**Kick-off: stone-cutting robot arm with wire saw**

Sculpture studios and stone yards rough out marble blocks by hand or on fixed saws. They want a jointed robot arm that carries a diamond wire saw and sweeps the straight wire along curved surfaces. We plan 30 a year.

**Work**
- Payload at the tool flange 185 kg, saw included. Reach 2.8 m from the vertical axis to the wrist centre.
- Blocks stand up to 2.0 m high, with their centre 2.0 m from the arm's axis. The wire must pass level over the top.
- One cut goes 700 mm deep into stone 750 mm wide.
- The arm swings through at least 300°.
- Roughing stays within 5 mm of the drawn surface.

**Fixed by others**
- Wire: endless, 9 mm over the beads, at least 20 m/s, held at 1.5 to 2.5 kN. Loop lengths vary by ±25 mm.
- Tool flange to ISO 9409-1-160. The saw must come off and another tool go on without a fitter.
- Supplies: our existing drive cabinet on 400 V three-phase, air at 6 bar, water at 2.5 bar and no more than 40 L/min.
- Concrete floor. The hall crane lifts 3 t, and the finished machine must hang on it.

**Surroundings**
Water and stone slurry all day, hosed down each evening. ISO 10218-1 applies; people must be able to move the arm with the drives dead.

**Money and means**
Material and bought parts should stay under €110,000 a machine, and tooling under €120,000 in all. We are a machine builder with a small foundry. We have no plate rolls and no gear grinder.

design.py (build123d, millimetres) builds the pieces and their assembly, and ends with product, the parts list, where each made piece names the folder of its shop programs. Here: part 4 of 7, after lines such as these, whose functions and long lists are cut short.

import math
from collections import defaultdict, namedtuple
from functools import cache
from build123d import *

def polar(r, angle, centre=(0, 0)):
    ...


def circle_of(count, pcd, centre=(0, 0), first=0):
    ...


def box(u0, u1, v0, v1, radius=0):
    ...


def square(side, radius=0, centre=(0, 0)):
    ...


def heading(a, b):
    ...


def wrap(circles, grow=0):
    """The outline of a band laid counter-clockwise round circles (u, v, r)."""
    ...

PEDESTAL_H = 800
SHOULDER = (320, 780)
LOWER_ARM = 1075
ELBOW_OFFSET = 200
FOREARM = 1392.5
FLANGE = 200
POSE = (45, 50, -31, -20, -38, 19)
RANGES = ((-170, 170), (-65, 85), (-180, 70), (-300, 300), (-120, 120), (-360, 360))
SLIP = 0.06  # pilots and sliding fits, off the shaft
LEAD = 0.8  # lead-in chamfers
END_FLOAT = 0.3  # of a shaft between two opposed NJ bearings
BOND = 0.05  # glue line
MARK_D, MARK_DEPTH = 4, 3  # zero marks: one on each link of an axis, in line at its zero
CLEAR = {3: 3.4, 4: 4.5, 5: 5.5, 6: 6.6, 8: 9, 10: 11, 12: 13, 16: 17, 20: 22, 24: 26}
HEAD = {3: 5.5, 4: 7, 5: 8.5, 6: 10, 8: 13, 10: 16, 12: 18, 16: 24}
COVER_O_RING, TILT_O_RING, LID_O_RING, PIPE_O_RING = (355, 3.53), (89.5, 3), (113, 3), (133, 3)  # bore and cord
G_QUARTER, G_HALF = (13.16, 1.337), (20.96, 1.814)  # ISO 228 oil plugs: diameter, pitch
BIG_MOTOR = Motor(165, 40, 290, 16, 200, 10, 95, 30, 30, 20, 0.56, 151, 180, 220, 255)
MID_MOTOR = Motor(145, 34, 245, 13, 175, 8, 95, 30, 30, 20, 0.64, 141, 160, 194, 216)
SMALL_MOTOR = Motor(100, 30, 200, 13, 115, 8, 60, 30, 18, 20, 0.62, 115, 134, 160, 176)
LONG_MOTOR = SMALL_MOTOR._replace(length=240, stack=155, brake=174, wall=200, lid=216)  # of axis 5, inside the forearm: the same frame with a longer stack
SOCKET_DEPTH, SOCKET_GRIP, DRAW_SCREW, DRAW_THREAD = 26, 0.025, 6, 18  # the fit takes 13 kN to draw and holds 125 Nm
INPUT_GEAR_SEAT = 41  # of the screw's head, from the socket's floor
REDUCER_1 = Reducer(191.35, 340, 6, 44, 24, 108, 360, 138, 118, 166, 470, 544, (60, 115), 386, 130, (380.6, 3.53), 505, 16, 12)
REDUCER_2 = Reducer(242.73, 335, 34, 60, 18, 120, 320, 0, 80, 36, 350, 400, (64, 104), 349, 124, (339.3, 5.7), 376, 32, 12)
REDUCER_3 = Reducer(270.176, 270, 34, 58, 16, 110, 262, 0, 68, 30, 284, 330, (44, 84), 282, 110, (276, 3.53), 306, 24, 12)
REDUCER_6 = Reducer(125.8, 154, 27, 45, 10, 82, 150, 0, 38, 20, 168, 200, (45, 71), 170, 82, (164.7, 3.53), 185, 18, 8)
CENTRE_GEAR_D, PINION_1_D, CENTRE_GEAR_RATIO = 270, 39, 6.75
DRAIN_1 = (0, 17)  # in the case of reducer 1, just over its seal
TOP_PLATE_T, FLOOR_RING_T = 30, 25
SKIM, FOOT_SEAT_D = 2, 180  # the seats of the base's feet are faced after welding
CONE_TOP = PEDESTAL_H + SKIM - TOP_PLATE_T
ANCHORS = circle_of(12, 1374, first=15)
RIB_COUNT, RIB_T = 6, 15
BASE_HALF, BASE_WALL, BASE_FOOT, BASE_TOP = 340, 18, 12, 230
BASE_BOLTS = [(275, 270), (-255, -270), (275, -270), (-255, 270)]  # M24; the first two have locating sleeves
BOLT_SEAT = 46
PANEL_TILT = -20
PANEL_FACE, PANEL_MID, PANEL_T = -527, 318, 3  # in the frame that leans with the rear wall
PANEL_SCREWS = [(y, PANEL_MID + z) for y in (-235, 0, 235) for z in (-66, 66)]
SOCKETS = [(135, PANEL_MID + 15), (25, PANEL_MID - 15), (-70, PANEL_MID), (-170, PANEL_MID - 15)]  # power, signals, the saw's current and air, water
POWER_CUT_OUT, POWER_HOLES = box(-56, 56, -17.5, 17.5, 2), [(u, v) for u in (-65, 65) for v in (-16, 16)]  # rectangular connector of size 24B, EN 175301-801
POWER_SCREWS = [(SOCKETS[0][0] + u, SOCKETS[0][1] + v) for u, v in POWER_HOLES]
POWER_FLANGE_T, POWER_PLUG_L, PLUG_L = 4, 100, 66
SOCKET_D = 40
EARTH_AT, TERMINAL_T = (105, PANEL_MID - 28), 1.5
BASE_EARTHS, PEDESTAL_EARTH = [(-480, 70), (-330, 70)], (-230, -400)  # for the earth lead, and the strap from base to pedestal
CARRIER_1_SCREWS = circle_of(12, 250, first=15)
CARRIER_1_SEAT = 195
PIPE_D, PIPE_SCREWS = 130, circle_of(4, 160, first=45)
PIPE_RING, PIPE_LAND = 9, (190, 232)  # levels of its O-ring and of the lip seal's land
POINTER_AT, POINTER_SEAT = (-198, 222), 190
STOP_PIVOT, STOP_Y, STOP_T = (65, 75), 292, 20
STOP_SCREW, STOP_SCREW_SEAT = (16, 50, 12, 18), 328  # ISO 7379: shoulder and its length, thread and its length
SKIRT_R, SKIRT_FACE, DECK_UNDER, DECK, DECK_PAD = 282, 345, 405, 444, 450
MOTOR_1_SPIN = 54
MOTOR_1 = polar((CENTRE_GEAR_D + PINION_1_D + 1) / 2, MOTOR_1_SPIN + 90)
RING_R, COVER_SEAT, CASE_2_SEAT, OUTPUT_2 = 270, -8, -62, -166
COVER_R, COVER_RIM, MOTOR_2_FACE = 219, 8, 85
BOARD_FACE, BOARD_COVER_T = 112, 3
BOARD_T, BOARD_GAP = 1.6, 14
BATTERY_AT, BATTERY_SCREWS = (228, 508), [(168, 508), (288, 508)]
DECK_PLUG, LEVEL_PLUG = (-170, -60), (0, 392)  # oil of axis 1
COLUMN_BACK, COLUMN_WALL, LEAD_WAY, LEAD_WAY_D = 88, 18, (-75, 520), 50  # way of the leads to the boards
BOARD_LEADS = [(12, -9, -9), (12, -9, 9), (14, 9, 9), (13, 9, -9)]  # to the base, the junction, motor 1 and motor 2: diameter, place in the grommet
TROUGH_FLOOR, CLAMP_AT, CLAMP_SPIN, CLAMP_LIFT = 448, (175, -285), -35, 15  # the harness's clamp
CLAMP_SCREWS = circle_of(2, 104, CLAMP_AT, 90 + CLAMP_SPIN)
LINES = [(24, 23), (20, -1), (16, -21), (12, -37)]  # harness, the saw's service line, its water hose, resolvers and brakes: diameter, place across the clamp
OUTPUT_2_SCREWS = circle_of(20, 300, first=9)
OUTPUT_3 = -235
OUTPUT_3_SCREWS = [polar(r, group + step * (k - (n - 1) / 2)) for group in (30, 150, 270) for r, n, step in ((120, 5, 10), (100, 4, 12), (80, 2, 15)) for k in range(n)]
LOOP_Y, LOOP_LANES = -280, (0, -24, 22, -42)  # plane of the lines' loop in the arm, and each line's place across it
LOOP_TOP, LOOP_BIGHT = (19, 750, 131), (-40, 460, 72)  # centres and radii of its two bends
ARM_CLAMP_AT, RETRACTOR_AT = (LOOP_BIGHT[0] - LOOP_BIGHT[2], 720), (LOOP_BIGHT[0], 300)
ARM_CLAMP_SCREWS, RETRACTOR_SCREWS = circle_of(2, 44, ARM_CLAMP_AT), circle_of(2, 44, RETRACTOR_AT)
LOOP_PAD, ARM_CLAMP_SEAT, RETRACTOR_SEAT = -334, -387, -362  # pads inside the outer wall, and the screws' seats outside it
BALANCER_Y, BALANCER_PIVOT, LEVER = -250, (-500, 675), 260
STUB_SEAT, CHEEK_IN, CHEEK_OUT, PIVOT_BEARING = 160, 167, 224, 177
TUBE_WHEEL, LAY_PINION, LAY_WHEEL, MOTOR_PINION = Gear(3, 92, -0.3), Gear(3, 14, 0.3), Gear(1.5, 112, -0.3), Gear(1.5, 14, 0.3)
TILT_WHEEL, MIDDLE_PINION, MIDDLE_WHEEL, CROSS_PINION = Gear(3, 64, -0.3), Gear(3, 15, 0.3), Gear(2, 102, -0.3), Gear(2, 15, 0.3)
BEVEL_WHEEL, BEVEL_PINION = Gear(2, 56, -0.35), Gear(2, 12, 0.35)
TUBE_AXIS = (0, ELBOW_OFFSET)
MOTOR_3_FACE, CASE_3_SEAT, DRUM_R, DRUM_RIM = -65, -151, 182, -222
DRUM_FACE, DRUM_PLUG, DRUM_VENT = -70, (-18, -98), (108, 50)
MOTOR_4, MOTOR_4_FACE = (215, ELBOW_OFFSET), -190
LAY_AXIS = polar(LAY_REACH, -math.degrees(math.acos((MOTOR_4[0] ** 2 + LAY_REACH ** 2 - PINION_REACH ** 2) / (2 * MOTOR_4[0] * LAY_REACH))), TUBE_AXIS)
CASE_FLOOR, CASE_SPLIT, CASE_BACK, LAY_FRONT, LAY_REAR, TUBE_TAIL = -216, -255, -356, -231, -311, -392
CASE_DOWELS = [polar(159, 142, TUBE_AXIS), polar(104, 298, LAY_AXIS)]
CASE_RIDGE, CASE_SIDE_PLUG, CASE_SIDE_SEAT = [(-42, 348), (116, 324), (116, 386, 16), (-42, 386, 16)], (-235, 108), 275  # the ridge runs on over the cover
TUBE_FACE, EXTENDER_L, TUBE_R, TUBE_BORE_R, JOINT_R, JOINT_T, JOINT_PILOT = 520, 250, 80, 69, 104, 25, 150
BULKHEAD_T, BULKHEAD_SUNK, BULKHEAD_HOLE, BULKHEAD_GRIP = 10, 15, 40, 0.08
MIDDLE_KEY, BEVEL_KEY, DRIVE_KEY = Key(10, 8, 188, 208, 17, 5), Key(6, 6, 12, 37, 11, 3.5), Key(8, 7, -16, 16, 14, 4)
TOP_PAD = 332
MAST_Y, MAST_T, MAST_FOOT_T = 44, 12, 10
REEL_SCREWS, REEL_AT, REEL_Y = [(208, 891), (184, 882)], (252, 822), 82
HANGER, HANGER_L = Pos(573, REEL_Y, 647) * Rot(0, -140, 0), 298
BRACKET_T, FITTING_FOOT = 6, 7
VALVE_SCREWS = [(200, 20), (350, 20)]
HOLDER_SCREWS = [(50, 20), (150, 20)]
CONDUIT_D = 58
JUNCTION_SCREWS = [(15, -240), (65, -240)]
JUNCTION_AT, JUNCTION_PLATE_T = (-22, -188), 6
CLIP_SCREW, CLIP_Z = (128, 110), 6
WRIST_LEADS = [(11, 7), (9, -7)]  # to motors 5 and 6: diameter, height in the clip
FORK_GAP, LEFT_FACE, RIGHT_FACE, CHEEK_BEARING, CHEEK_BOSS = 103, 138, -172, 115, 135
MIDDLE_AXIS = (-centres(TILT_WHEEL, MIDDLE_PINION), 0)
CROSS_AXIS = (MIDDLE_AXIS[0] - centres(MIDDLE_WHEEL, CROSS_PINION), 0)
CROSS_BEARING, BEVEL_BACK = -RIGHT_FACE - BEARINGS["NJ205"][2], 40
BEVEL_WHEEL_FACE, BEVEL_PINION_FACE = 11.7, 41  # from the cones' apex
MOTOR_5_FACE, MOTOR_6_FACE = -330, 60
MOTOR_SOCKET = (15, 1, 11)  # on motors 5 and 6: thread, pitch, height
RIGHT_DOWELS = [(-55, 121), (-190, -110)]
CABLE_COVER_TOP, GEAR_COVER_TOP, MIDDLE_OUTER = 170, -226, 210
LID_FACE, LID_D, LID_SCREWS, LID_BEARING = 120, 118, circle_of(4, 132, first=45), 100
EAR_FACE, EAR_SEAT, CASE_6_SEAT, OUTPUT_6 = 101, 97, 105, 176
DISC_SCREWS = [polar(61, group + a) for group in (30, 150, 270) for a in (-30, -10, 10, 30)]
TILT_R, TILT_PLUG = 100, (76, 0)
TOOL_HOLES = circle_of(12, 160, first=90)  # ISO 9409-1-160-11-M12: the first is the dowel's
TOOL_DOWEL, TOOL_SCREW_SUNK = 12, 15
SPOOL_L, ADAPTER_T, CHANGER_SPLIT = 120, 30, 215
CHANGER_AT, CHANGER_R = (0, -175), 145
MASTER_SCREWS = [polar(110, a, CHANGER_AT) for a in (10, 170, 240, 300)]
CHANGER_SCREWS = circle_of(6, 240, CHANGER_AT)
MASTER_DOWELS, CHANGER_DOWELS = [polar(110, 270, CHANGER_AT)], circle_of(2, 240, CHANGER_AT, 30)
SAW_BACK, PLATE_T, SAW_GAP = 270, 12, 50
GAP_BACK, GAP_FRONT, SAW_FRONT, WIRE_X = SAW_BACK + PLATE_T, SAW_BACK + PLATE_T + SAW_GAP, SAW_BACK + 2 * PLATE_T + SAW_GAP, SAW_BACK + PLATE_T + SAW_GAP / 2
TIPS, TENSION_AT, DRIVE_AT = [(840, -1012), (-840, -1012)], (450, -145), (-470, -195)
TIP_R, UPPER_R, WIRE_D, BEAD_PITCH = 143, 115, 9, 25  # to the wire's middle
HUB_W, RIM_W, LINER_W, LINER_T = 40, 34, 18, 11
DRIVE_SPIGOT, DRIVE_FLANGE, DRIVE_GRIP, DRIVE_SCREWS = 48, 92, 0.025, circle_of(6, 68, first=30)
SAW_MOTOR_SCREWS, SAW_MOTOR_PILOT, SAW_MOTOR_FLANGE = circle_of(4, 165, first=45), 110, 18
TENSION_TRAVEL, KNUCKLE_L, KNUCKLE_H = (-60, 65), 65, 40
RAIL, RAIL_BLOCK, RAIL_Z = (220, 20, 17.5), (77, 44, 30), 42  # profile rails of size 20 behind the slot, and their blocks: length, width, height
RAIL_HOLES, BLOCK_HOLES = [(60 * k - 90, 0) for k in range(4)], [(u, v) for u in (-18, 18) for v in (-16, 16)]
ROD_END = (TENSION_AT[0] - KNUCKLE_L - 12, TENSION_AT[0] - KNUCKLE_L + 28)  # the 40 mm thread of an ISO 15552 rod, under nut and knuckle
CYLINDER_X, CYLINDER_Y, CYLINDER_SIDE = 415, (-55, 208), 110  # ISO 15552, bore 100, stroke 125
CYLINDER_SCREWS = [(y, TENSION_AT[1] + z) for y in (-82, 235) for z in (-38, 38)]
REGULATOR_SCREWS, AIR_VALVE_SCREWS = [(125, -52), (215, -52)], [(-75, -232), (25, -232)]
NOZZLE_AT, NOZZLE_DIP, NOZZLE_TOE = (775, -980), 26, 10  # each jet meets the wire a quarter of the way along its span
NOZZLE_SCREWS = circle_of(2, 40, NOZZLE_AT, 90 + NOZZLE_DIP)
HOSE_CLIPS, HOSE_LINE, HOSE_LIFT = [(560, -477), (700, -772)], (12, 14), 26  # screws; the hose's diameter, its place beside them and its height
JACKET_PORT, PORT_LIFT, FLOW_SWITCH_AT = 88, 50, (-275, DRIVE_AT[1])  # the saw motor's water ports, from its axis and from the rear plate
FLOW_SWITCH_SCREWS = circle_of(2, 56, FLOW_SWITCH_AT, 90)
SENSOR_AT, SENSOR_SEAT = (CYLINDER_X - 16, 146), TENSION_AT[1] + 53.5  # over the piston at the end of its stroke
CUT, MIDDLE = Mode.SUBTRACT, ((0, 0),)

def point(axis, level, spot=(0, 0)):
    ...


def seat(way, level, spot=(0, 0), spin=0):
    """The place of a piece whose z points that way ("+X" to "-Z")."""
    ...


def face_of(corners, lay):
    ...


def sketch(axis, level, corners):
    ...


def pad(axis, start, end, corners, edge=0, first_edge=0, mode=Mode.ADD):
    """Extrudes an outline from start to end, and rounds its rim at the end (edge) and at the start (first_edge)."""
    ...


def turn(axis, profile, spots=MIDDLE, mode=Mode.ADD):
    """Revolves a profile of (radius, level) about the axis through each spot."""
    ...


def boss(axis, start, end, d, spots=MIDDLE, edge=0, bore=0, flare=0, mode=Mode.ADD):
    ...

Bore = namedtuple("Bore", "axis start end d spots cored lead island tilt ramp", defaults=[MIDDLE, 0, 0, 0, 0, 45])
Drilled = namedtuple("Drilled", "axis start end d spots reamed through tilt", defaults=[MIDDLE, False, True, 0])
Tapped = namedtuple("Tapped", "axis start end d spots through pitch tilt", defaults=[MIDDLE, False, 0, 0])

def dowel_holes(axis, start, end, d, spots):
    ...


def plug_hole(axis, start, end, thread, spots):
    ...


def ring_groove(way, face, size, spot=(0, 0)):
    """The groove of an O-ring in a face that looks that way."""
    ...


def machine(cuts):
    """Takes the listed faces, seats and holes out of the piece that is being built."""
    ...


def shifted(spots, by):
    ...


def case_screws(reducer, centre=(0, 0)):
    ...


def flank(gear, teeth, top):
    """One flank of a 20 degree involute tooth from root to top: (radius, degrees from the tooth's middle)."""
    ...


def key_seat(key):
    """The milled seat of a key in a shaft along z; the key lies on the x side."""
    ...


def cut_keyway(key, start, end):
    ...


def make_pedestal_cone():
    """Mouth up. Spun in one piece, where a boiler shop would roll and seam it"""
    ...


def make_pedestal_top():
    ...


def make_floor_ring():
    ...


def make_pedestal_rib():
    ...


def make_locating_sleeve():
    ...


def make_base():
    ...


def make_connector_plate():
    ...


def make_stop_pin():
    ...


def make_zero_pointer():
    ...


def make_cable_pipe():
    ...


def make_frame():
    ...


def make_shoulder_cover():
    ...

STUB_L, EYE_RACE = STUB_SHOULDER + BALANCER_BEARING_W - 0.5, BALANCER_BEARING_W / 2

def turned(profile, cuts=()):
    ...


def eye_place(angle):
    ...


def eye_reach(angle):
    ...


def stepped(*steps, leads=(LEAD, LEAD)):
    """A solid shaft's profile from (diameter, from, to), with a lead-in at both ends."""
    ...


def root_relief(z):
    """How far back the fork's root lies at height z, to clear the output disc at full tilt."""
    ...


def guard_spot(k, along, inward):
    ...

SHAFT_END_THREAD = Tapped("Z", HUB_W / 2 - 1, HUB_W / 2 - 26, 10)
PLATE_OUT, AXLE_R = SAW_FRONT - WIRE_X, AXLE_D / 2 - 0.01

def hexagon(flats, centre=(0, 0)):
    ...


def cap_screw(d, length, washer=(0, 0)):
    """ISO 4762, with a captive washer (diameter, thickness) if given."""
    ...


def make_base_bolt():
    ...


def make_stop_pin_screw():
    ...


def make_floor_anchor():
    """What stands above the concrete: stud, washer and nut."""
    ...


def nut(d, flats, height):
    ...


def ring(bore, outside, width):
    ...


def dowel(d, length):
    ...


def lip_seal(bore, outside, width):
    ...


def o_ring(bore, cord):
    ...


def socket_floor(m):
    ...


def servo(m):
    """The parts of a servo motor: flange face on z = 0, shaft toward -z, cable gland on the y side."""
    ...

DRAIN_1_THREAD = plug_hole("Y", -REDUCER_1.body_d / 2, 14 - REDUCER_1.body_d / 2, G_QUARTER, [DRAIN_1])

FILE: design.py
@cache
def cycloid(r, tapped):
    """The parts of a cycloidal reducer, teeth and lobes undrawn: output face on z = 0, input side toward +z."""
    bore, out = r.bore / 2, (r.out_d - SLIP) / 2
    journal, tail, mouth = bore - 0.8 * r.race, r.length - r.race, r.lip + 2
    cranks, posts, pin = circle_of(3, 2 * r.crank_r, first=90), circle_of(3, 2 * r.crank_r, first=30), r.bore / 11
    pilot, groove, groove_z = (r.spigot_d - SLIP) / 2, r.o_ring[1] / 2 + 0.7, o_ring_level(r)
    with BuildPart() as case:
        turn("Z", [(bore, mouth), (r.body_d / 2, mouth, -2), (r.body_d / 2, r.flange[0]), (r.flange_d / 2, r.flange[0], -1), (r.flange_d / 2, r.flange[1]), (pilot, r.flange[1]), (pilot, groove_z - groove),
                   (r.o_ring[0] / 2, groove_z - groove), (r.o_ring[0] / 2, groove_z + groove), (pilot, groove_z + groove), (pilot, r.end, -LEAD), (bore, r.end)])
        boss("Z", *r.flange, CLEAR[r.screw], case_screws(r), mode=CUT)
        if r.hollow:
            boss("Z", r.flange[1], r.flange[0] + 14, 20, circle_of(32, r.flange_d - 4), edge=6)
            turn("Z", box(bore + 22, r.body_d / 2 - 8, mouth + 24, r.flange[1] - 14, 8), mode=CUT)
            machine([DRAIN_1_THREAD, Drilled("Y", DRAIN_1_THREAD.end, 1 - bore, 6, [DRAIN_1])])
        if r is REDUCER_6:
            boss("Z", *r.flange, MARK_D, [(r.flange_d / 2, 0)], mode=CUT)  # zero mark of axes 5 and 6
    with BuildPart() as carrier:
        seal = [(out, 6), (75.4, 6), (75.4, 9), (out, 9)] if r is REDUCER_6 else []
        start = [(r.hollow / 2, -3), (r.hollow / 2 + 1.5, -6), (100 - SLIP / 2, -6, -LEAD), (100 - SLIP / 2, 0)] if r.hollow else [(0, 0)]
        turn("Z", [*start, (out, 0, -LEAD), *seal, (out, r.lip), (journal, r.lip), (journal, r.carrier), (r.hollow / 2, r.carrier)])
        boss("Z", r.carrier, tail, 1.6 * pin, posts)
        boss("Z", tail, r.length, 2 * journal, bore=r.hollow or r.sun_d + 4)
        boss("Z", r.carrier - 8, r.length, pin, cranks, mode=CUT)
        if r.hollow:
            boss("Z", tail, tail + 5, r.hollow + 8, mode=CUT)
        machine(tapped)
    thick = (tail - r.carrier - 3) / 2
    with BuildPart() as disc:
        boss("Z", 0, thick, r.bore - 1, bore=r.hollow or r.sun_d + 4)
        boss("Z", 0, thick, pin, cranks, mode=CUT)
        boss("Z", 0, thick, 1.6 * pin + 5, posts, mode=CUT)
    gear_r = r.crank_r - r.sun_d / 2 - 0.5
    return {"case": case.part, "carrier": carrier.part, "disc": disc.part,
            "crank": turned([(0, r.carrier - 8), (pin / 2, r.carrier - 8), (pin / 2, r.length + 2), (gear_r, r.length + 2), (gear_r, r.length + 10), (0, r.length + 10)]),
            "bearing": ring(2 * journal + 0.08, r.bore, r.race), "seal": ring(2 * journal + 0.08, r.bore, 6),
            "disc places": [Pos(0, 0, r.carrier + 1 + k * (thick + 1)) for k in (0, 1)], "crank places": [Pos(*spot) for spot in cranks],
            "bearing places": [Pos(0, 0, r.carrier - r.race), Pos(0, 0, tail)], "seal place": Pos(0, 0, mouth)}


def o_ring_level(r):
    return (r.flange[1] + r.end) / 2 - 0.5


def input_gear(motor, d, reach):
    """A reducer's input gear, in its motor's frame; its teeth end reach below the motor's flange."""
    mouth, floor = -motor.nose - 1, socket_floor(motor)
    sunk = [Bore("Z", -reach, floor - INPUT_GEAR_SEAT, HEAD[DRAW_SCREW] + 1)] * (reach + floor > INPUT_GEAR_SEAT)
    return turned(stepped((d, -reach, 12 - reach), (min(d, motor.shaft) - 3, 12 - reach, mouth), (motor.socket + SOCKET_GRIP, mouth, floor)), [Drilled("Z", -reach, floor, CLEAR[DRAW_SCREW]), *sunk])


def make_centre_gear():
    r = REDUCER_1
    clip = r.length - r.race + 1
    return turned([(PIPE_D / 2 + 1, clip), (r.hollow / 2 + 3, clip), (r.hollow / 2 + 3, clip + 3.9), (r.hollow / 2 - 0.04, clip + 3.9),
                   (r.hollow / 2 - 0.04, r.length + 0.1), (r.sun_d / 2, r.length + 0.1), (r.sun_d / 2, r.length + 30),
                   (CENTRE_GEAR_D / 2, r.length + 30), (CENTRE_GEAR_D / 2, r.length + 42), (PIPE_D / 2 + 1, r.length + 42)])


def bevel_gear(gear, mate, face, back):
    """One of a lapped pair, with the cones' apex at the origin and its back toward +z; face is the level inside the teeth, and back closes the turned profile."""
    cone = math.atan2(gear.teeth, mate.teeth)
    slant, near = gear.module * math.hypot(gear.teeth, mate.teeth) / 2, 0.72
    virtual, high = gear.teeth / math.cos(cone), gear.module * (1 + gear.shift)

    def on_cone(scale, rise):
        return scale * (slant * math.sin(cone) + rise * math.cos(cone)), scale * (slant * math.cos(cone) - rise * math.sin(cone))

    side = [polar(r, 180 / virtual - a) for r, a in flank(gear, virtual, high + 0.4)]
    side = side if gear.teeth < mate.teeth else [side[0], side[-1]]  # the wheel's flanks are as good as straight
    side = [(u - gear.module * virtual / 2, v) for u, v in side]
    space = side + [(high + 2, 0)] + [(u, -v) for u, v in side[::-1]]
    with BuildPart() as cutter:
        loft([face_of(space, lambda s: Vector(on_cone(scale, s[0])[0], scale * s[1], on_cone(scale, s[0])[1])) for scale in (near - 0.04, 1.04)], ruled=True)
    with BuildPart() as p:
        toe = on_cone(near, (slant * math.cos(cone) - face / near) / math.sin(cone))
        turn("Z", [(back[-1][0], face), toe, on_cone(near, high), on_cone(1, high), *back])
        with PolarLocations(0, gear.teeth):
            add(cutter.part, mode=CUT)
    return p.part


def make_bevel_wheel():
    with BuildPart() as p:
        add(bevel_gear(BEVEL_WHEEL, BEVEL_PINION, BEVEL_WHEEL_FACE, [(55.2, 16), (54, 24), (21, 24), (21, 40), (BEVEL_KEY.shaft_r, 40)]))
        cut_keyway(BEVEL_KEY, 0, 40)
    return p.part


def make_bevel_pinion():
    """Its shank runs from the roots of the teeth to the socket's floor without a step: 90 MPa of bending at the motor's peak torque."""
    end, shank, bore = CROSS_AXIS[0] - MOTOR_5_FACE + socket_floor(LONG_MOTOR), (LONG_MOTOR.socket + SOCKET_GRIP) / 2, CLEAR[DRAW_SCREW] / 2
    return bevel_gear(BEVEL_PINION, BEVEL_WHEEL, BEVEL_PINION_FACE, [(shank, 56.5), (shank, end, -LEAD), (bore, end)])


def make_panel_socket():
    """Keyed round socket with its mated plug; the panel's outer face is z = 0."""
    return turned([(0, -22), (SOCKET_D / 2, -22), (SOCKET_D / 2, 0), (27, 0), (27, 5), (22, 5), (22, 14), (26, 14), (26, 38, -2), (20, 38), (16, PLUG_L), (0, PLUG_L)])


def make_power_socket():
    """Bulkhead housing with its mated hood, locking lever and gland; the panel's outer face is z = 0."""
    with BuildPart() as p:
        pad("Z", 0, POWER_FLANGE_T, box(-70, 70, -21.5, 21.5, 4))
        boss("Z", 0, POWER_FLANGE_T, CLEAR[4], POWER_HOLES, mode=CUT)
        pad("Z", 0, -22, box(-52, 52, -17, 17, 2))  # contact modules
        pad("Z", POWER_FLANGE_T, 27, box(-58, 58, -20, 20, 6))
        pad("Z", 27, 83, box(-60, 60, -21.5, 21.5, 8), edge=6)
        pad("Y", -20, -28, box(-45, 45, 12, 40, 5), edge=2)  # lever
        boss("Z", 83, POWER_PLUG_L, 30, edge=2)
    return p.part


def make_earth_terminal():
    with BuildPart() as p:
        pad("Z", 0, TERMINAL_T, wrap([(0, 0, 8), (16, 0, 4)]))
        boss("X", 12, 30, 8, [(0, 4.5)])
        boss("Z", 0, TERMINAL_T, 8.4, mode=CUT)
    return p.part


def grommet(hole, wall, bore, inner_lip, leads=()):
    """The wall's outer face is z = 0. It has one bore, or a hole for each lead (diameter, x, y)."""
    lip = [(hole / 2 + inner_lip, -wall - 4, -2), (hole / 2 + inner_lip, -wall), (hole / 2, -wall)] if inner_lip else [(hole / 2, -wall - 4, -2)]
    mouth = 4 if bore else 0
    return turned([(bore / 2, -wall - 4, mouth), *lip, (hole / 2, 0), (hole / 2 + 6, 0), (hole / 2 + 6, 4, 3), (bore / 2, 4, mouth)], [Drilled("Z", 4, -wall - 4, d, [spot]) for d, *spot in leads])


def block_clamp(outline, lines, lift, d, screws, foot):
    """The lines (diameter, y) run along x at the height lift; screws of size d go through a foot of that thickness."""
    with BuildPart() as p:
        pad("Z", 0, lift + 15, outline)
        for line_d, across in lines:
            boss("X", -20, 20, line_d, [(across, lift)], mode=CUT)
        machine([Bore("Z", lift + 15, foot, HEAD[d] + 2, screws), Drilled("Z", foot, 0, CLEAR[d], screws)])
    return p.part


def make_harness_clamp():
    return block_clamp(box(-10, 10, -62, 62, 4), LINES, CLAMP_LIFT, 8, circle_of(2, math.dist(*CLAMP_SCREWS), first=90), 8)


def loop_threads(spots):
    return [Tapped("Y", LOOP_PAD, LOOP_PAD + 14, 8, spots)]


def make_arm_clamp():
    """Holds the fixed end of the loop, in the lower arm's frame"""
    with BuildPart() as p:
        pad("Y", LOOP_PAD, LOOP_PAD + 90, shifted(box(-32, 32, -12, 12, 4), ARM_CLAMP_AT))
        for (d, _), lane in zip(LINES, LOOP_LANES):
            boss("Z", ARM_CLAMP_AT[1] - 12, ARM_CLAMP_AT[1] + 12, d, [(ARM_CLAMP_AT[0], LOOP_Y + lane)], mode=CUT)
        machine(loop_threads(ARM_CLAMP_SCREWS))
    return p.part


def make_retractor():
    """A spring reel whose saddle draws the loop's bight back down, in the lower arm's frame"""
    x, z = LOOP_BIGHT[0], LOOP_BIGHT[1] - LOOP_BIGHT[2]
    with BuildPart() as p:
        boss("Y", LOOP_PAD, LOOP_Y + 10, 84, [RETRACTOR_AT], edge=8)
        boss("Z", RETRACTOR_AT[1], z, 3, [(x, LOOP_Y - 8)])
        pad("X", x - 8, x + 8, box(LOOP_PAD, LOOP_PAD + 90, z - 20, z + 20, 6))
        for (d, _), lane in zip(LINES, LOOP_LANES):
            boss("X", x - 8, x + 8, d + 1.5, [(LOOP_Y + lane, z)], mode=CUT)
        machine(loop_threads(RETRACTOR_SCREWS))
    return p.part


def make_motor_socket():
    return turned(box(0, MOTOR_SOCKET[0] / 2, 0, MOTOR_SOCKET[2]))


def make_motor_plug():
    d, _, height = MOTOR_SOCKET
    return turned([(0, height), (d / 2, height), (d / 2, 3), (9, 3), (9, 32, -1), (7, 32), (6, 44), (0, 44)])


def make_hose_clip():
    return block_clamp(box(-8, 8, -8, 25, 3), [HOSE_LINE], HOSE_LIFT, 5, MIDDLE, 4)


def make_cable_clip():
    """Hangs from the back of the gear cover, in the elbow housing's frame."""
    y, z = CLIP_SCREW
    with BuildPart() as p:
        pad("X", CASE_BACK, CASE_BACK - 3, box(y - 10, y + 10, CLIP_Z, z + 10, 5))
        pad("X", CASE_BACK, CASE_BACK - 20, box(y - 13, y + 13, CLIP_Z - 22, CLIP_Z + 24, 4))
        boss("X", CASE_BACK, CASE_BACK - 3, CLEAR[6], [CLIP_SCREW], mode=CUT)
        for d, height in WRIST_LEADS:
            boss("X", CASE_BACK, CASE_BACK - 20, d, [(y, CLIP_Z + height)], mode=CUT)
    return p.part


def make_board_post():
    with BuildPart() as p:
        pad("Z", 0, BOARD_GAP, hexagon(5.5))
        boss("Z", -BOARD_COVER_T, 0, 3)
        boss("Z", BOARD_GAP - 8, BOARD_GAP, 3, mode=CUT)
    return p.part


def make_battery_pack():
    with BuildPart() as p:
        pad("Z", 0, 3, box(-67, 67, -32, 32, 14))
        pad("Z", 3, 30, box(-52, 52, -27, 27, 12), edge=7)
        boss("X", -48, 48, 14, [(y, 26) for y in (-23, 23)], edge=3)
        boss("Z", 0, 3, CLEAR[3], [(x - BATTERY_AT[0], 0) for x, _ in BATTERY_SCREWS], mode=CUT)
    return p.part


def make_junction():
    """The harness's coupling under the elbow, in the elbow housing's frame."""
    foot = MOTOR_3_FACE + JUNCTION_PLATE_T
    with BuildPart() as p:
        turn("X", [(0, -35), (22, -35), (35, -15, 8), (35, 105, 8), (26, 125), (26, 150, -3), (0, 150)], [JUNCTION_AT])
        pad("Y", foot, foot + 6, box(2, 78, -250, -150, 5))
        pad("X", 22, 58, shifted(box(-37, 39, -40, 40, 10), JUNCTION_AT))
        boss("Y", foot, foot + 6, CLEAR[6], JUNCTION_SCREWS, mode=CUT)
    return p.part


def make_valve_block():
    with BuildPart() as p:
        pad("Z", 0, FITTING_FOOT, box(190, 360, -18, 58, 5))
        pad("Z", FITTING_FOOT, 24, box(212, 338, -16, 56, 3))
        boss("Z", 0, FITTING_FOOT, CLEAR[6], VALVE_SCREWS, mode=CUT)
        for x in (216, 257, 298):
            pad("Z", 24, 46, box(x, x + 36, -12, 52, 3), edge=2)
            boss("Y", 55, 68, 14, [(x + 18, 15)], edge=1)
    return p.part


def make_conduit_holder():
    """The conduit leaves along y; the holder stands on z = 0."""
    with BuildPart() as p:
        pad("Z", 0, FITTING_FOOT, box(40, 160, -4, 44, 6))
        boss("Z", 0, FITTING_FOOT, CLEAR[6], HOLDER_SCREWS, mode=CUT)
        pad("Y", 0, 40, [(66, 6), (134, 6), (142, 104, 36), (58, 104, 36)], edge=3, first_edge=3)
        boss("Y", -1, 41, CONDUIT_D, [(100, 62)], mode=CUT)
    return p.part


def make_spring_reel():
    """In the elbow housing's frame."""
    face, cord = MAST_Y + MAST_T / 2, HANGER * seat("+X", 0) * dowel(3, HANGER_L + 1)
    with BuildPart() as p:
        turn("Y", [(0, face + 4), (67, face + 4, 10), (67, REEL_Y + 18, 12), (22, REEL_Y + 34), (20, REEL_Y + 30), (12, REEL_Y + 30), (12, REEL_Y + 38, 3), (0, REEL_Y + 38)], [REEL_AT])
        pad("Y", face, face + 10, wrap([*((*spot, 13) for spot in REEL_SCREWS), (*REEL_AT, 40)]))
        pad("Y", REEL_Y - 16, REEL_Y + 14, wrap([(REEL_AT[0] + 92, REEL_AT[1] + 14, 12), (REEL_AT[0] + 18, REEL_AT[1] + 24, 38)]), edge=5, first_edge=5)
        boss("Y", face, face + 10, CLEAR[8], REEL_SCREWS, mode=CUT)
        add(cord, mode=CUT)
    return p.part


def make_conduit_hanger():
    """A collar round the conduit (along z), with its swivel, snap hook, stop ball and the reel's cord along x."""
    with BuildPart() as p:
        boss("Z", -16, 16, CONDUIT_D + 16, bore=CONDUIT_D, edge=2)
        turn("X", [(0, 31), (15, 31), (15, 62, 4), (5, 66), (5, 84), (0, 84)])
        pad("Z", -3, 3, wrap([(88, 0, 9), (128, 0, 13)]))
        pad("Z", -3, 3, wrap([(90, 0, 4), (128, 0, 8)]), mode=CUT)
        boss("X", 138, 160, 7)
        boss("X", 160, HANGER_L, 3)
        with Locations((170, 0, 0)):
            Sphere(16)
    return p.part


def make_conduit_sleeve():
    with BuildPart() as p:
        boss("Z", -18, 18, CONDUIT_D + 10, bore=CONDUIT_D, edge=2)
        boss("Z", -1.5, 1.5, CONDUIT_D, bore=CONDUIT_D - 5)  # a rib that sits in a corrugation
        pad("Z", -14, 14, box(-12, 12, CONDUIT_D / 2 + 2, CONDUIT_D / 2 + 14, 3))
    return p.part


def changer_module(start, end, angle):
    """A service module on the changer's rim."""
    with BuildPart() as p:
        pad("X", start, end, box(-58, 58, 130, 198, 6), edge=2, first_edge=2)
        for y in range(-36, 37, 18):
            pad("X", start + 8, end - 8, box(y - 4, y + 4, 190, 200), mode=CUT)
    return Pos(0, *CHANGER_AT) * Rot(angle, 0, 0) * p.part


MASTER_FACE = SPOOL_L + ADAPTER_T
MODULE_ANGLES = (48, 152)
MASTER_THREADS = [Tapped("X", MASTER_FACE, MASTER_FACE + 28, 16, MASTER_SCREWS)]
TOOL_HALF_THREADS = [Tapped("X", SAW_BACK, SAW_BACK - 24, 12, CHANGER_SCREWS)]


def make_changer_master():
    with BuildPart() as p:
        turn("X", [(0, MASTER_FACE - 5), (50 - SLIP / 2, MASTER_FACE - 5, -LEAD), (50 - SLIP / 2, MASTER_FACE), (CHANGER_R, MASTER_FACE, -4), (CHANGER_R, CHANGER_SPLIT, -3), (55, CHANGER_SPLIT),
                   (55, CHANGER_SPLIT + 36, -6), (0, CHANGER_SPLIT + 36)], [CHANGER_AT])
        add([changer_module(MASTER_FACE + 4, CHANGER_SPLIT, angle) for angle in MODULE_ANGLES])
        machine(MASTER_THREADS + [dowel_holes("X", MASTER_FACE, MASTER_FACE + 14, TOOL_DOWEL, MASTER_DOWELS)])
    return p.part


def make_changer_tool_half():
    with BuildPart() as p:
        turn("X", [(55, CHANGER_SPLIT, -2), (CHANGER_R, CHANGER_SPLIT, -3), (CHANGER_R, SAW_BACK, -4), (55, SAW_BACK)], [CHANGER_AT])
        add([changer_module(CHANGER_SPLIT, SAW_BACK - 4, angle) for angle in MODULE_ANGLES])
        machine(TOOL_HALF_THREADS + [dowel_holes("X", SAW_BACK, SAW_BACK - TOOL_DOWEL, TOOL_DOWEL, CHANGER_DOWELS)])
    return p.part


JACKET_OUTLET = plug_hole("Y", -JACKET_PORT, 14 - JACKET_PORT, G_QUARTER, [(0, -PLATE_OUT - PORT_LIFT)])


def make_saw_motor():
    """Along z from the wire's plane"""
    face = -PLATE_OUT
    with BuildPart() as p:
        turn("Z", [(15.04, face + 4), ((SAW_MOTOR_PILOT - SLIP) / 2, face + 4, -LEAD), ((SAW_MOTOR_PILOT - SLIP) / 2, face), (98, face), (98, face - SAW_MOTOR_FLANGE, -2), (71, face - SAW_MOTOR_FLANGE), (71, face - 290, 14), (0, face - 290),
                   (0, face - 275), (15.04, face - 275), (15.04, face - 250), (40, face - 250), (40, face - 30), (15.04, face - 30)])
        boss("Z", face - SAW_MOTOR_FLANGE, face, CLEAR[10], SAW_MOTOR_SCREWS, mode=CUT)
        boss("X", 66, JACKET_PORT, 18, JACKET_OUTLET.spots, edge=1)  # water into the jacket
        boss("Y", -66, -JACKET_PORT, 22, JACKET_OUTLET.spots, edge=1)  # and out
        machine([JACKET_OUTLET])
        pad("X", 60, 104, box(-36, 36, face - 270, face - 190, 8), edge=4)
    return p.part


def make_saw_motor_rotor():
    face = -PLATE_OUT
    return turned(stepped((30, face - 272, face - 240), (78, face - 240, face - 40), (30, face - 40, face + 6), (36, face + 6, -HUB_W / 2),
                          (2 * DRIVE_KEY.shaft_r + DRIVE_GRIP, -HUB_W / 2, SHAFT_END_THREAD.start)), [key_seat(DRIVE_KEY), SHAFT_END_THREAD])


def liner(pitch_r):
    """As it sits: moulded a tenth smaller, stretched over the rim and bonded to the groove's floor."""
    with BuildPart() as p:
        boss("Z", -LINER_W / 2, LINER_W / 2, 2 * pitch_r - 1, bore=2 * (pitch_r - LINER_T + BOND))
        Torus(pitch_r + 0.5, WIRE_D / 2 + 0.5, mode=CUT)
    return p.part


def make_diamond_wire():
    """An endless loop; its beads are drawn on the bare span."""
    loop = wrap([(*TIPS[0], TIP_R), (*TENSION_AT, UPPER_R), (*DRIVE_AT, UPPER_R), (*TIPS[1], TIP_R)])
    span_z, gap = TIPS[0][1] - TIP_R, ring(WIRE_D - 2.5, WIRE_D + 2, 12)
    with BuildPart() as p:
        with BuildSketch(Plane.YZ), Locations((span_z, 0)):
            Circle(WIRE_D / 2)
        sweep(path=sketch("Z", 0, loop).outer_wire())
        with Locations([(x, span_z, 0) for x in range(TIPS[1][0] + 20, TIPS[0][0] - 30, BEAD_PITCH)]):
            add(Rot(0, 90, 0) * gap, mode=CUT)
    return p.part


SLOT_NUT = [Tapped("Z", SENSOR_SEAT, SENSOR_SEAT - 5, 3, [SENSOR_AT], through=True)]


def make_cylinder():
    """ISO 15552 with its two feet, in the saw's frame."""
    (rear, front), centre = CYLINDER_Y, (CYLINDER_X, TENSION_AT[1])
    with BuildPart() as p:
        pad("Y", rear + 34, front - 34, square(CYLINDER_SIDE - 3, 20, centre))
        for du, dv in [(a * 53.5, b * 16) for a in (1, -1) for b in (1, -1)] + [(b * 16, a * 53.5) for a in (1, -1) for b in (1, -1)]:
            pad("Y", rear + 34, front - 34, square(4.5, 0, (centre[0] + du, centre[1] + dv)), mode=CUT)  # sensor slots
        pad("Z", SENSOR_SEAT - 3, SENSOR_SEAT, square(8, 0, SENSOR_AT))
        machine(SLOT_NUT)
        for end, way in ((rear, -1), (front, 1)):
            pad("Y", end - way * 34, end, square(CYLINDER_SIDE, 12, centre), edge=3)
            pad("Z", centre[1] - 50, centre[1] + 50, [(SAW_FRONT, end - way), (SAW_FRONT + 36, end - way), (SAW_FRONT + 36, end + way * 6), (SAW_FRONT + 6, end + way * 6, 4), (SAW_FRONT + 6, end + way * 40), (SAW_FRONT, end + way * 40)])
            boss("Y", end - way, end + way * 9, 15, circle_of(4, 126, centre, 45), edge=1)
        boss("X", SAW_FRONT, SAW_FRONT + 6, CLEAR[8], CYLINDER_SCREWS, mode=CUT)
        boss("Y", front, front + 32, 50, [centre], edge=4)
        for angle in range(0, 360, 90):
            pad("Y", front, front - 14, [(*polar(across, angle + 90, polar(out, angle, centre)), 3) for out, across in ((29, -22), (49, -33), (49, 33), (29, 22))], mode=CUT)  # between the cap's ribs
        turn("Y", [(0, rear + 50), (50, rear + 50), (50, rear + 205), (12.54, rear + 205), (12.54, front + 32), (0, front + 32)], [centre], CUT)
    return p.part


def make_wire_break_sensor():
    with BuildPart() as p:
        pad("Z", 0, 4, box(-4, 4, -26, 4, 1))
        boss("Z", 0, 4, CLEAR[3], mode=CUT)
    return p.part


def make_cylinder_rod():
    piston, (neck, tip) = CYLINDER_Y[0] + 50 - TENSION_TRAVEL[0], ROD_END
    return turned([(0, piston), (49.95, piston), (49.95, piston + 30), (12.5, piston + 30), (12.5, neck), (10, neck), (10, tip, -1), (0, tip)])


BLOCK_THREADS = [Tapped("Z", RAIL_BLOCK[2], RAIL_BLOCK[2] - 7, 5, BLOCK_HOLES)]


def rail_section(play=0):
    half, top = RAIL[1] / 2 + play, RAIL[2] + play
    side = [(half, 0), (half, 7 + play), (half - 3, 9 + play), (half - 3, 12 - play), (half, 14 - play), (half, top)]
    return side + [(-u, v) for u, v in side[::-1]]


def make_guide_rail():
    with BuildPart() as p:
        pad("X", -RAIL[0] / 2, RAIL[0] / 2, rail_section())
        machine([Bore("Z", RAIL[2], 9, 9.5, RAIL_HOLES), Drilled("Z", 9, 0, 6, RAIL_HOLES)])
    return p.part


def make_guide_block():
    length, width, height = RAIL_BLOCK
    with BuildPart() as p:
        pad("X", -length / 2, length / 2, box(-width / 2, width / 2, 4.6, height, -1))
        pad("X", -length / 2, length / 2, rail_section(0.04), mode=CUT)
        machine(BLOCK_THREADS)
    return p.part


def make_regulator():
    """With its knob and gauge, in the saw's frame."""
    (y0, z), (y1, _) = REGULATOR_SCREWS
    y, x = (y0 + y1) / 2, SAW_FRONT + 42
    with BuildPart() as p:
        pad("X", SAW_FRONT, SAW_FRONT + 4, box(y0 - 9, y1 + 9, z - 14, z + 14, 4))
        boss("X", SAW_FRONT, SAW_FRONT + 4, CLEAR[5], REGULATOR_SCREWS, mode=CUT)
        pad("X", SAW_FRONT + 4, x + 26, square(54, 6, (y, z)), edge=3)
        turn("Z", [(0, z), (20, z), (20, z + 36), (15, z + 38), (15, z + 62, 3), (0, z + 62)], [(x, y)])
        turn("X", [(0, x), (8, x), (8, x + 32), (23, x + 32), (23, x + 56, 2), (20, x + 56), (20, x + 54), (0, x + 54)], [(y, z + 6)])
    return p.part


def make_air_valve():
    (y0, z), (y1, _) = AIR_VALVE_SCREWS
    with BuildPart() as p:
        pad("X", SAW_FRONT, SAW_FRONT + 4, box(y0 - 9, y1 + 9, z - 14, z + 14, 4))
        boss("X", SAW_FRONT, SAW_FRONT + 4, CLEAR[5], AIR_VALVE_SCREWS, mode=CUT)
        pad("X", SAW_FRONT + 4, SAW_FRONT + 44, box(y0 + 10, y1 - 10, z - 16, z + 16, 3), edge=2)
        boss("X", SAW_FRONT + 43, SAW_FRONT + 60, 15, [((y0 + y1) / 2 + k * 25, z) for k in (-1, 0, 1)], edge=2)
        turn("Z", [(0, z), (3, z), (3, z - 32), (6, z - 34), (6, z - 46, 3), (0, z - 46)], [(SAW_FRONT + 28, y0 + 24)])
    return p.part


def make_water_nozzle():
    """A foot, a ball valve and a jet, behind a tip: the plate is z = 0, the water runs along x, and the jet leans toward the wire's plane."""
    lean = Pos(44, 0, HOSE_LIFT) * Rot(0, 90 + NOZZLE_TOE, 0)
    jet, way = lean * turned([(0, -8), (10, -8), (10, 12), (4, 26), (0, 26)]), lean * turned(box(0, 2, -4, 27))
    with BuildPart() as p:
        pad("Z", 0, 4, box(-9, 9, -29, 29, 3))
        boss("Z", 0, 4, CLEAR[5], circle_of(2, math.dist(*NOZZLE_SCREWS), first=90), mode=CUT)
        pad("Z", 4, 24, box(-7, 7, -10, 10, 2))
        pad("Z", 16, 36, box(-32, 32, -12, 12, 5), edge=3)
        boss("X", -40, 40, 16, [(0, HOSE_LIFT)], edge=1)
        add(jet)
        boss("Z", 35, 44, 9)
        pad("Z", 44, 49, box(-8, 42, -6, 6, 4))
        boss("X", -41, 44, 9, [(0, HOSE_LIFT)], mode=CUT)
        add(way, mode=CUT)
    return p.part

def make_flow_switch():
    """In the saw's frame. Water enters from the changer's side, and leaves downward for a jet and past the switch's piston for the motor"""
    (y, z), x = FLOW_SWITCH_AT, SAW_BACK - PORT_LIFT
    with BuildPart() as p:
        pad("X", SAW_BACK, SAW_BACK - 4, box(y - 12, y + 12, z - 36, z + 36, 4))
        boss("X", SAW_BACK, SAW_BACK - 4, CLEAR[5], FLOW_SWITCH_SCREWS, mode=CUT)
        pad("X", SAW_BACK - 4, x, box(y - 10, y + 10, z - 6, z + 6, 2))
        pad("X", x + 15, x - 15, box(y - 30, y + 30, z - 15, z + 15, 4), edge=2, first_edge=2)
        boss("Y", y - 40, y + 40, 18, [(x, z)])
        boss("Z", z, z - 25, 18, [(x, y + 18)], edge=1)
        boss("Z", z, z + 35, 14, [(x, y - 18)], edge=2)  # reed switch
        boss("Y", y - 40, y + 40, 9, [(x, z)], mode=CUT)
        boss("Z", z, z - 25, 8, [(x, y + 18)], mode=CUT)
    return p.part


def make_spill_nozzle():
    """Always open; it keeps the saw motor's jacket full"""
    with BuildPart() as p:
        turn("Z", [(0, -10), (G_QUARTER[0] / 2, -10, -1), (G_QUARTER[0] / 2, 10), (3, 18), (0, 18)])
        pad("Z", 0, 7, hexagon(17))
        turn("Z", [(0, -10), (4, -10), (4, 8), (1, 14), (1, 18), (0, 18)], mode=CUT)
    return p.part


FLOOR = Location()
BASE = Pos(0, 0, PEDESTAL_H) * Rot(0, 0, 180 - POSE[0])
FRAME = BASE * Rot(0, 0, POSE[0])
ARM = FRAME * Pos(point("Y", 0, SHOULDER)) * Rot(0, POSE[1], 0)
ELBOW = ARM * Pos(0, 0, LOWER_ARM) * Rot(0, POSE[2], 0)
TUBE = ELBOW * Pos(0, 0, ELBOW_OFFSET) * Rot(POSE[3], 0, 0)
WRIST = TUBE * Pos(FOREARM, 0, 0)
TILT = WRIST * Rot(0, POSE[4], 0)
DISC = TILT * Rot(POSE[5], 0, 0)
SAW = DISC * Pos(FLANGE, 0, 0)
PANEL = BASE * Rot(0, PANEL_TILT, 0)
BALANCER = FRAME * Pos(point("Y", BALANCER_Y, BALANCER_PIVOT)) * Rot(0, -heading(BALANCER_PIVOT, eye_place(POSE[1])), 0)
EYE = BALANCER * seat("+Y", 0, (eye_reach(POSE[1]), 0))
MOTOR_PLACES = [FRAME * seat("+Z", DECK_PAD, MOTOR_1, MOTOR_1_SPIN), FRAME * seat("+Y", MOTOR_2_FACE, SHOULDER), ELBOW * seat("+Y", MOTOR_3_FACE, spin=-90),
                ELBOW * seat("+X", MOTOR_4_FACE, MOTOR_4, 180), WRIST * seat("-X", MOTOR_5_FACE), TILT * seat("-X", MOTOR_6_FACE)]
CASE_PLACES = {1: FRAME * seat("+Z", BASE_TOP), 2: FRAME * seat("+Y", OUTPUT_2, SHOULDER), 3: ELBOW * seat("+Y", OUTPUT_3), 6: TILT * seat("-X", OUTPUT_6)}
CARRIER_PLACES = {1: BASE * seat("+Z", BASE_TOP), 2: ARM * seat("+Y", OUTPUT_2), 3: ARM * seat("+Y", OUTPUT_3, (0, LOWER_ARM), 180), 6: DISC * seat("-X", OUTPUT_6, spin=180)}
REDUCERS = {1: REDUCER_1, 2: REDUCER_2, 3: REDUCER_3, 6: REDUCER_6}
CARRIER_THREADS = {1: (Tapped("Z", 0, 25, 16, tuple(CARRIER_1_SCREWS)), Tapped("Z", -6, 8, 6, tuple(PIPE_SCREWS))), 2: (Tapped("Z", 0, 25, 16, tuple(OUTPUT_2_SCREWS)),),
                   3: (Tapped("Z", 0, 26, 12, tuple(OUTPUT_3_SCREWS)),), 6: (Tapped("Z", 0, 21, 12, tuple(DISC_SCREWS)),)}


def meshed(spin, gear, mate, toward):
    """How far a mate that lies in the direction toward is turned, for its teeth to mesh."""
    return toward + 180 + 180 / mate.teeth - (spin - toward) * gear.teeth / mate.teeth


LAY_SPIN = meshed(POSE[3], TUBE_WHEEL, LAY_PINION, heading(TUBE_AXIS, LAY_AXIS))
MIDDLE_SPIN = meshed(-POSE[4], TILT_WHEEL, MIDDLE_PINION, 180)
CROSS_SPIN = meshed(MIDDLE_SPIN, MIDDLE_WHEEL, CROSS_PINION, 180)
LAY = ELBOW * seat("+X", 0, LAY_AXIS, LAY_SPIN)
PINION_4 = ELBOW * seat("+X", 0, MOTOR_4, meshed(LAY_SPIN, LAY_WHEEL, MOTOR_PINION, heading(LAY_AXIS, MOTOR_4)))
MIDDLE_PLACE = WRIST * seat("-Y", 0, MIDDLE_AXIS, MIDDLE_SPIN)
CROSS = WRIST * seat("-Y", 0, CROSS_AXIS, CROSS_SPIN)
PINION_5 = WRIST * seat("-X", CROSS_AXIS[0], spin=(180 - CROSS_SPIN * BEVEL_WHEEL.teeth) / BEVEL_PINION.teeth)
IDLERS = [SAW * seat("+X", WIRE_X, spot) for spot in (*TIPS, TENSION_AT)]
DRIVE = SAW * seat("+X", WIRE_X, DRIVE_AT)
PIVOTS = [BALANCER * seat(way, 0) for way in ("+Y", "-Y")]
CHEEKS = [WRIST * seat(way, 0) for way in ("+Y", "-Y")]
NOZZLES = [SAW * seat("-X", SAW_BACK, (s * NOZZLE_AT[0], NOZZLE_AT[1]), 90 + s * (90 - NOZZLE_DIP)) for s in (1, -1)]
CLIPS = {s: [seat("-X", SAW_BACK, (s * y, z), -s * heading(*HOSE_CLIPS)) for y, z in HOSE_CLIPS] for s in (1, -1)}
CLAMP = seat("+Z", TROUGH_FLOOR, CLAMP_AT, CLAMP_SPIN)
TERMINALS = [PANEL * seat("-X", PANEL_FACE - PANEL_T, EARTH_AT, 90), PANEL * seat("+X", PANEL_FACE, EARTH_AT),
             BASE * seat("-Y", -BASE_HALF, BASE_EARTHS[0], 225), BASE * seat("-Y", -BASE_HALF, BASE_EARTHS[1], -50), BASE * seat("+Z", SKIM, PEDESTAL_EARTH, 165)]
STOP = BASE * seat("+Y", STOP_Y + STOP_T / 2, STOP_PIVOT)
LEAD_GROMMET = seat("-X", COLUMN_BACK, LEAD_WAY)
BULKHEAD_AT = TUBE * seat("+X", TUBE_FACE - BULKHEAD_SUNK)
MOTOR_SOCKETS = [WRIST * seat("-X", MOTOR_5_FACE - LONG_MOTOR.length), TILT * seat("+Y", SMALL_MOTOR.side / 2 - 1.5)]


def seats(link, way, level, spots):
    return [link * seat(way, level, spot) for spot in spots]


def in_groove(way, face, size, spot=(0, 0)):
    groove = ring_groove(way, face, size)
    return seat(way, groove.end, spot) * Pos(0, 0, size[1] / 2)


def guard_place(k):
    origin = point("X", WIRE_X, guard_spot(k, 0, 0))
    return SAW * Location(Plane(origin, point("X", WIRE_X, guard_spot(k, 1, 0)) - origin, point("X", WIRE_X, guard_spot(k, 0, 1)) - origin))


def wrist_damper_place(side):
    return WRIST * Pos(root_relief(84), 0, side * 84) * Rot(0, 90 - side * (RANGES[4][1] - 90), 0)


if __name__ == "__main__":
    big, mid, long, small = servo(BIG_MOTOR), servo(MID_MOTOR), servo(LONG_MOTOR), servo(SMALL_MOTOR)
    big_at, mid_at, long_at, small_at = MOTOR_PLACES[:3], MOTOR_PLACES[3:4], MOTOR_PLACES[4:5], MOTOR_PLACES[5:]
    rv = {n: cycloid(REDUCERS[n], CARRIER_THREADS[n]) for n in REDUCERS}
    W8, W12, W16 = (14, 1.5), (19, 1.5), (25, 3)  # captive washers

    def motor_bearings(motor, places):
        return [at * Pos(0, 0, z) for at in places for z in (4, motor.wall)]

    def copies(piece, places):
        return [at * piece for at in places]

    gear_bearings = [at * Pos(0, 0, z) for at, z in ((LAY, LAY_FRONT), (LAY, LAY_REAR - 15), (MIDDLE_PLACE, CHEEK_BOSS - 15), (CROSS, CROSS_BEARING), (MIDDLE_PLACE, MIDDLE_OUTER))]
    gear_races = [at * Pos(0, 0, way * END_FLOAT) for at, way in zip(gear_bearings, (0, -1, 0, 0, 1))]
    end_bearing = CROSS * Pos(0, 0, -LID_BEARING - 14)
    balancer_bearings = [at * Pos(0, 0, PIVOT_BEARING) for at in PIVOTS] + [EYE * Pos(0, 0, -EYE_RACE)]
    pulley_bearings = [at * Pos(0, 0, z) for at in IDLERS for z in (-HUB_W / 2, HUB_W / 2 - 15)]
    reducer_plugs = [FRAME * seat("+Z", DECK + 1, DECK_PLUG), ELBOW * seat("+Y", MOTOR_3_FACE, DRUM_PLUG)]
    taper_plugs = [TILT * seat("+Z", TILT_R - 0.5, TILT_PLUG), TILT * seat("-Z", 0.5 - TILT_R, TILT_PLUG), FRAME * seat("-X", 4 - SKIRT_R, LEVEL_PLUG),
                   CASE_PLACES[1] * seat("-Y", DRAIN_1_THREAD.start + 0.5, DRAIN_1), ELBOW * seat("+Y", DRUM_FACE, DRUM_VENT), ELBOW * seat("+Y", CASE_SIDE_SEAT, CASE_SIDE_PLUG)]
    tool_dowels = [at for face, spots in ((0, TOOL_HOLES[:1]), (SPOOL_L, TOOL_HOLES[:1]), (SAW_BACK, CHANGER_DOWELS[:1])) for at in seats(SAW, "+X", face - TOOL_DOWEL, spots)]
    cover_pins = [ELBOW * seat("-X", CASE_SPLIT + 10, CASE_DOWELS[0], -heading(*CASE_DOWELS)), WRIST * seat("-Y", RIGHT_FACE + 10, RIGHT_DOWELS[0], heading(*RIGHT_DOWELS))]
    changer_pins = [SAW * seat("+X", MASTER_FACE - TOOL_DOWEL, MASTER_DOWELS[0], heading(CHANGER_AT, MASTER_DOWELS[0])), SAW * seat("-X", SAW_BACK + TOOL_DOWEL, CHANGER_DOWELS[1], -heading(*CHANGER_DOWELS))]
    cover_top = BOARD_FACE + BOARD_COVER_T
    bracket_top = TOP_PAD + BRACKET_T

    assembly = Compound(children=[
        FLOOR * make_floor_ring(),  # Floor ring-1
        *copies(make_pedestal_rib(), [Rot(0, 0, (k + 0.25) * 360 / RIB_COUNT) * seat("+Y", 0, (0, CONE_TOP)) for k in range(RIB_COUNT)]),  # Pedestal rib
        seat("-Z", CONE_TOP) * make_pedestal_cone(),  # Pedestal cone-1
        BASE * Pos(0, 0, SKIM) * make_pedestal_top(),  # Pedestal top-1
        *copies(make_floor_anchor(), seats(FLOOR, "+Z", FLOOR_RING_T, ANCHORS)),  # Floor anchor
        *copies(make_locating_sleeve(), seats(BASE, "+Z", -6, BASE_BOLTS[:2])),  # Locating sleeve
        BASE * make_base(),  # Base-1
        *copies(make_base_bolt(), seats(BASE, "+Z", BOLT_SEAT, BASE_BOLTS)),  # Base bolt
        PANEL * seat("+X", PANEL_FACE - PANEL_T) * make_connector_plate(),  # Connector plate-1
        *copies(cap_screw(6, 12), seats(PANEL, "-X", PANEL_FACE - PANEL_T, PANEL_SCREWS)),  # Connector plate screw
        PANEL * seat("-X", PANEL_FACE - PANEL_T, SOCKETS[0]) * make_power_socket(),  # Power socket-1
        *copies(cap_screw(4, 12), seats(PANEL, "-X", PANEL_FACE - PANEL_T - POWER_FLANGE_T, POWER_SCREWS)),  # Power socket screw
        *copies(nut(4, 7, 3.2), seats(PANEL, "+X", PANEL_FACE, POWER_SCREWS)),  # Power socket nut
        PANEL * seat("-X", PANEL_FACE - PANEL_T, SOCKETS[1]) * make_panel_socket(),  # Signal socket-1
        PANEL * seat("-X", PANEL_FACE - PANEL_T, SOCKETS[2]) * make_panel_socket(),  # Service socket-1
        PANEL * seat("-X", PANEL_FACE - PANEL_T, SOCKETS[3]) * make_panel_socket(),  # Water coupling-1
        *copies(nut(SOCKET_D, 48, 6), seats(PANEL, "+X", PANEL_FACE, SOCKETS[1:])),  # Socket nut
        *copies(make_earth_terminal(), TERMINALS),  # Earth terminal
        *copies(cap_screw(8, 16), [at * Pos(0, 0, TERMINAL_T) for at in TERMINALS[:1] + TERMINALS[2:]]),  # Earth screw
        TERMINALS[1] * Pos(0, 0, TERMINAL_T) * nut(8, 13, 6.8),  # Earth nut-1
        BASE * seat("-Y", STOP_Y + STOP_T) * make_stop_pin(),  # Stop pin-1
        BASE * seat("+Y", STOP_SCREW_SEAT, STOP_PIVOT) * make_stop_pin_screw(),  # Stop pin screw-1
        BASE * seat("+Z", POINTER_SEAT, POINTER_AT) * make_zero_pointer(),  # Zero pointer-1
        BASE * seat("+Z", BASE_TOP - 6) * make_cable_pipe(),  # Cable pipe-1
        BASE * seat("+Z", BASE_TOP - 6 + PIPE_RING) * o_ring(*PIPE_O_RING),  # Pipe O-ring-1
        *copies(cap_screw(6, 20), seats(BASE, "-Z", BASE_TOP - 14, PIPE_SCREWS)),  # Cable pipe screw

        CARRIER_PLACES[1] * rv[1]["carrier"],  # Reducer 1 carrier-1
        *[CARRIER_PLACES[1] * at * rv[1]["disc"] for at in rv[1]["disc places"]],  # Reducer 1 disc
        *[CARRIER_PLACES[1] * at * rv[1]["crank"] for at in rv[1]["crank places"]],  # Reducer 1 crank
        CASE_PLACES[1] * rv[1]["case"],  # Reducer 1 case-1
        *[CASE_PLACES[1] * at * rv[1]["bearing"] for at in rv[1]["bearing places"]],  # Reducer 1 bearing
        CASE_PLACES[1] * rv[1]["seal place"] * rv[1]["seal"],  # Reducer 1 seal-1
        CASE_PLACES[1] * make_centre_gear(),  # Reducer 1 centre gear-1
        MOTOR_PLACES[0] * input_gear(BIG_MOTOR, PINION_1_D, DECK_PAD - BASE_TOP - REDUCER_1.length - 30),  # Reducer 1 input gear-1
        CASE_PLACES[1] * Pos(0, 0, o_ring_level(REDUCER_1)) * o_ring(*REDUCER_1.o_ring),  # Axis 1 O-ring-1
        *copies(cap_screw(16, 60, W16), seats(BASE, "-Z", CARRIER_1_SEAT, CARRIER_1_SCREWS)),  # Axis 1 carrier screw
        *copies(cap_screw(12, 80, W12), seats(CASE_PLACES[1], "-Z", REDUCER_1.flange[0], case_screws(REDUCER_1))),  # Axis 1 case screw

        FRAME * make_frame(),  # Frame-1
        FRAME * seat("-Z", 436) * lip_seal(PIPE_D, 160, 12),  # Pipe seal-1
        FRAME * LEAD_GROMMET * grommet(LEAD_WAY_D, COLUMN_WALL, 0, 3, BOARD_LEADS),  # Frame grommet-1
        FRAME * CLAMP * make_harness_clamp(),  # Harness clamp-1
        *copies(cap_screw(8, 20), seats(FRAME, "+Z", TROUGH_FLOOR + 8, CLAMP_SCREWS)),  # Harness clamp screw
        FRAME * in_groove("-Y", COVER_SEAT, COVER_O_RING, SHOULDER) * o_ring(*COVER_O_RING),  # Shoulder O-ring-1
        FRAME * Pos(point("Y", 0, SHOULDER)) * make_shoulder_cover(),  # Shoulder cover-1
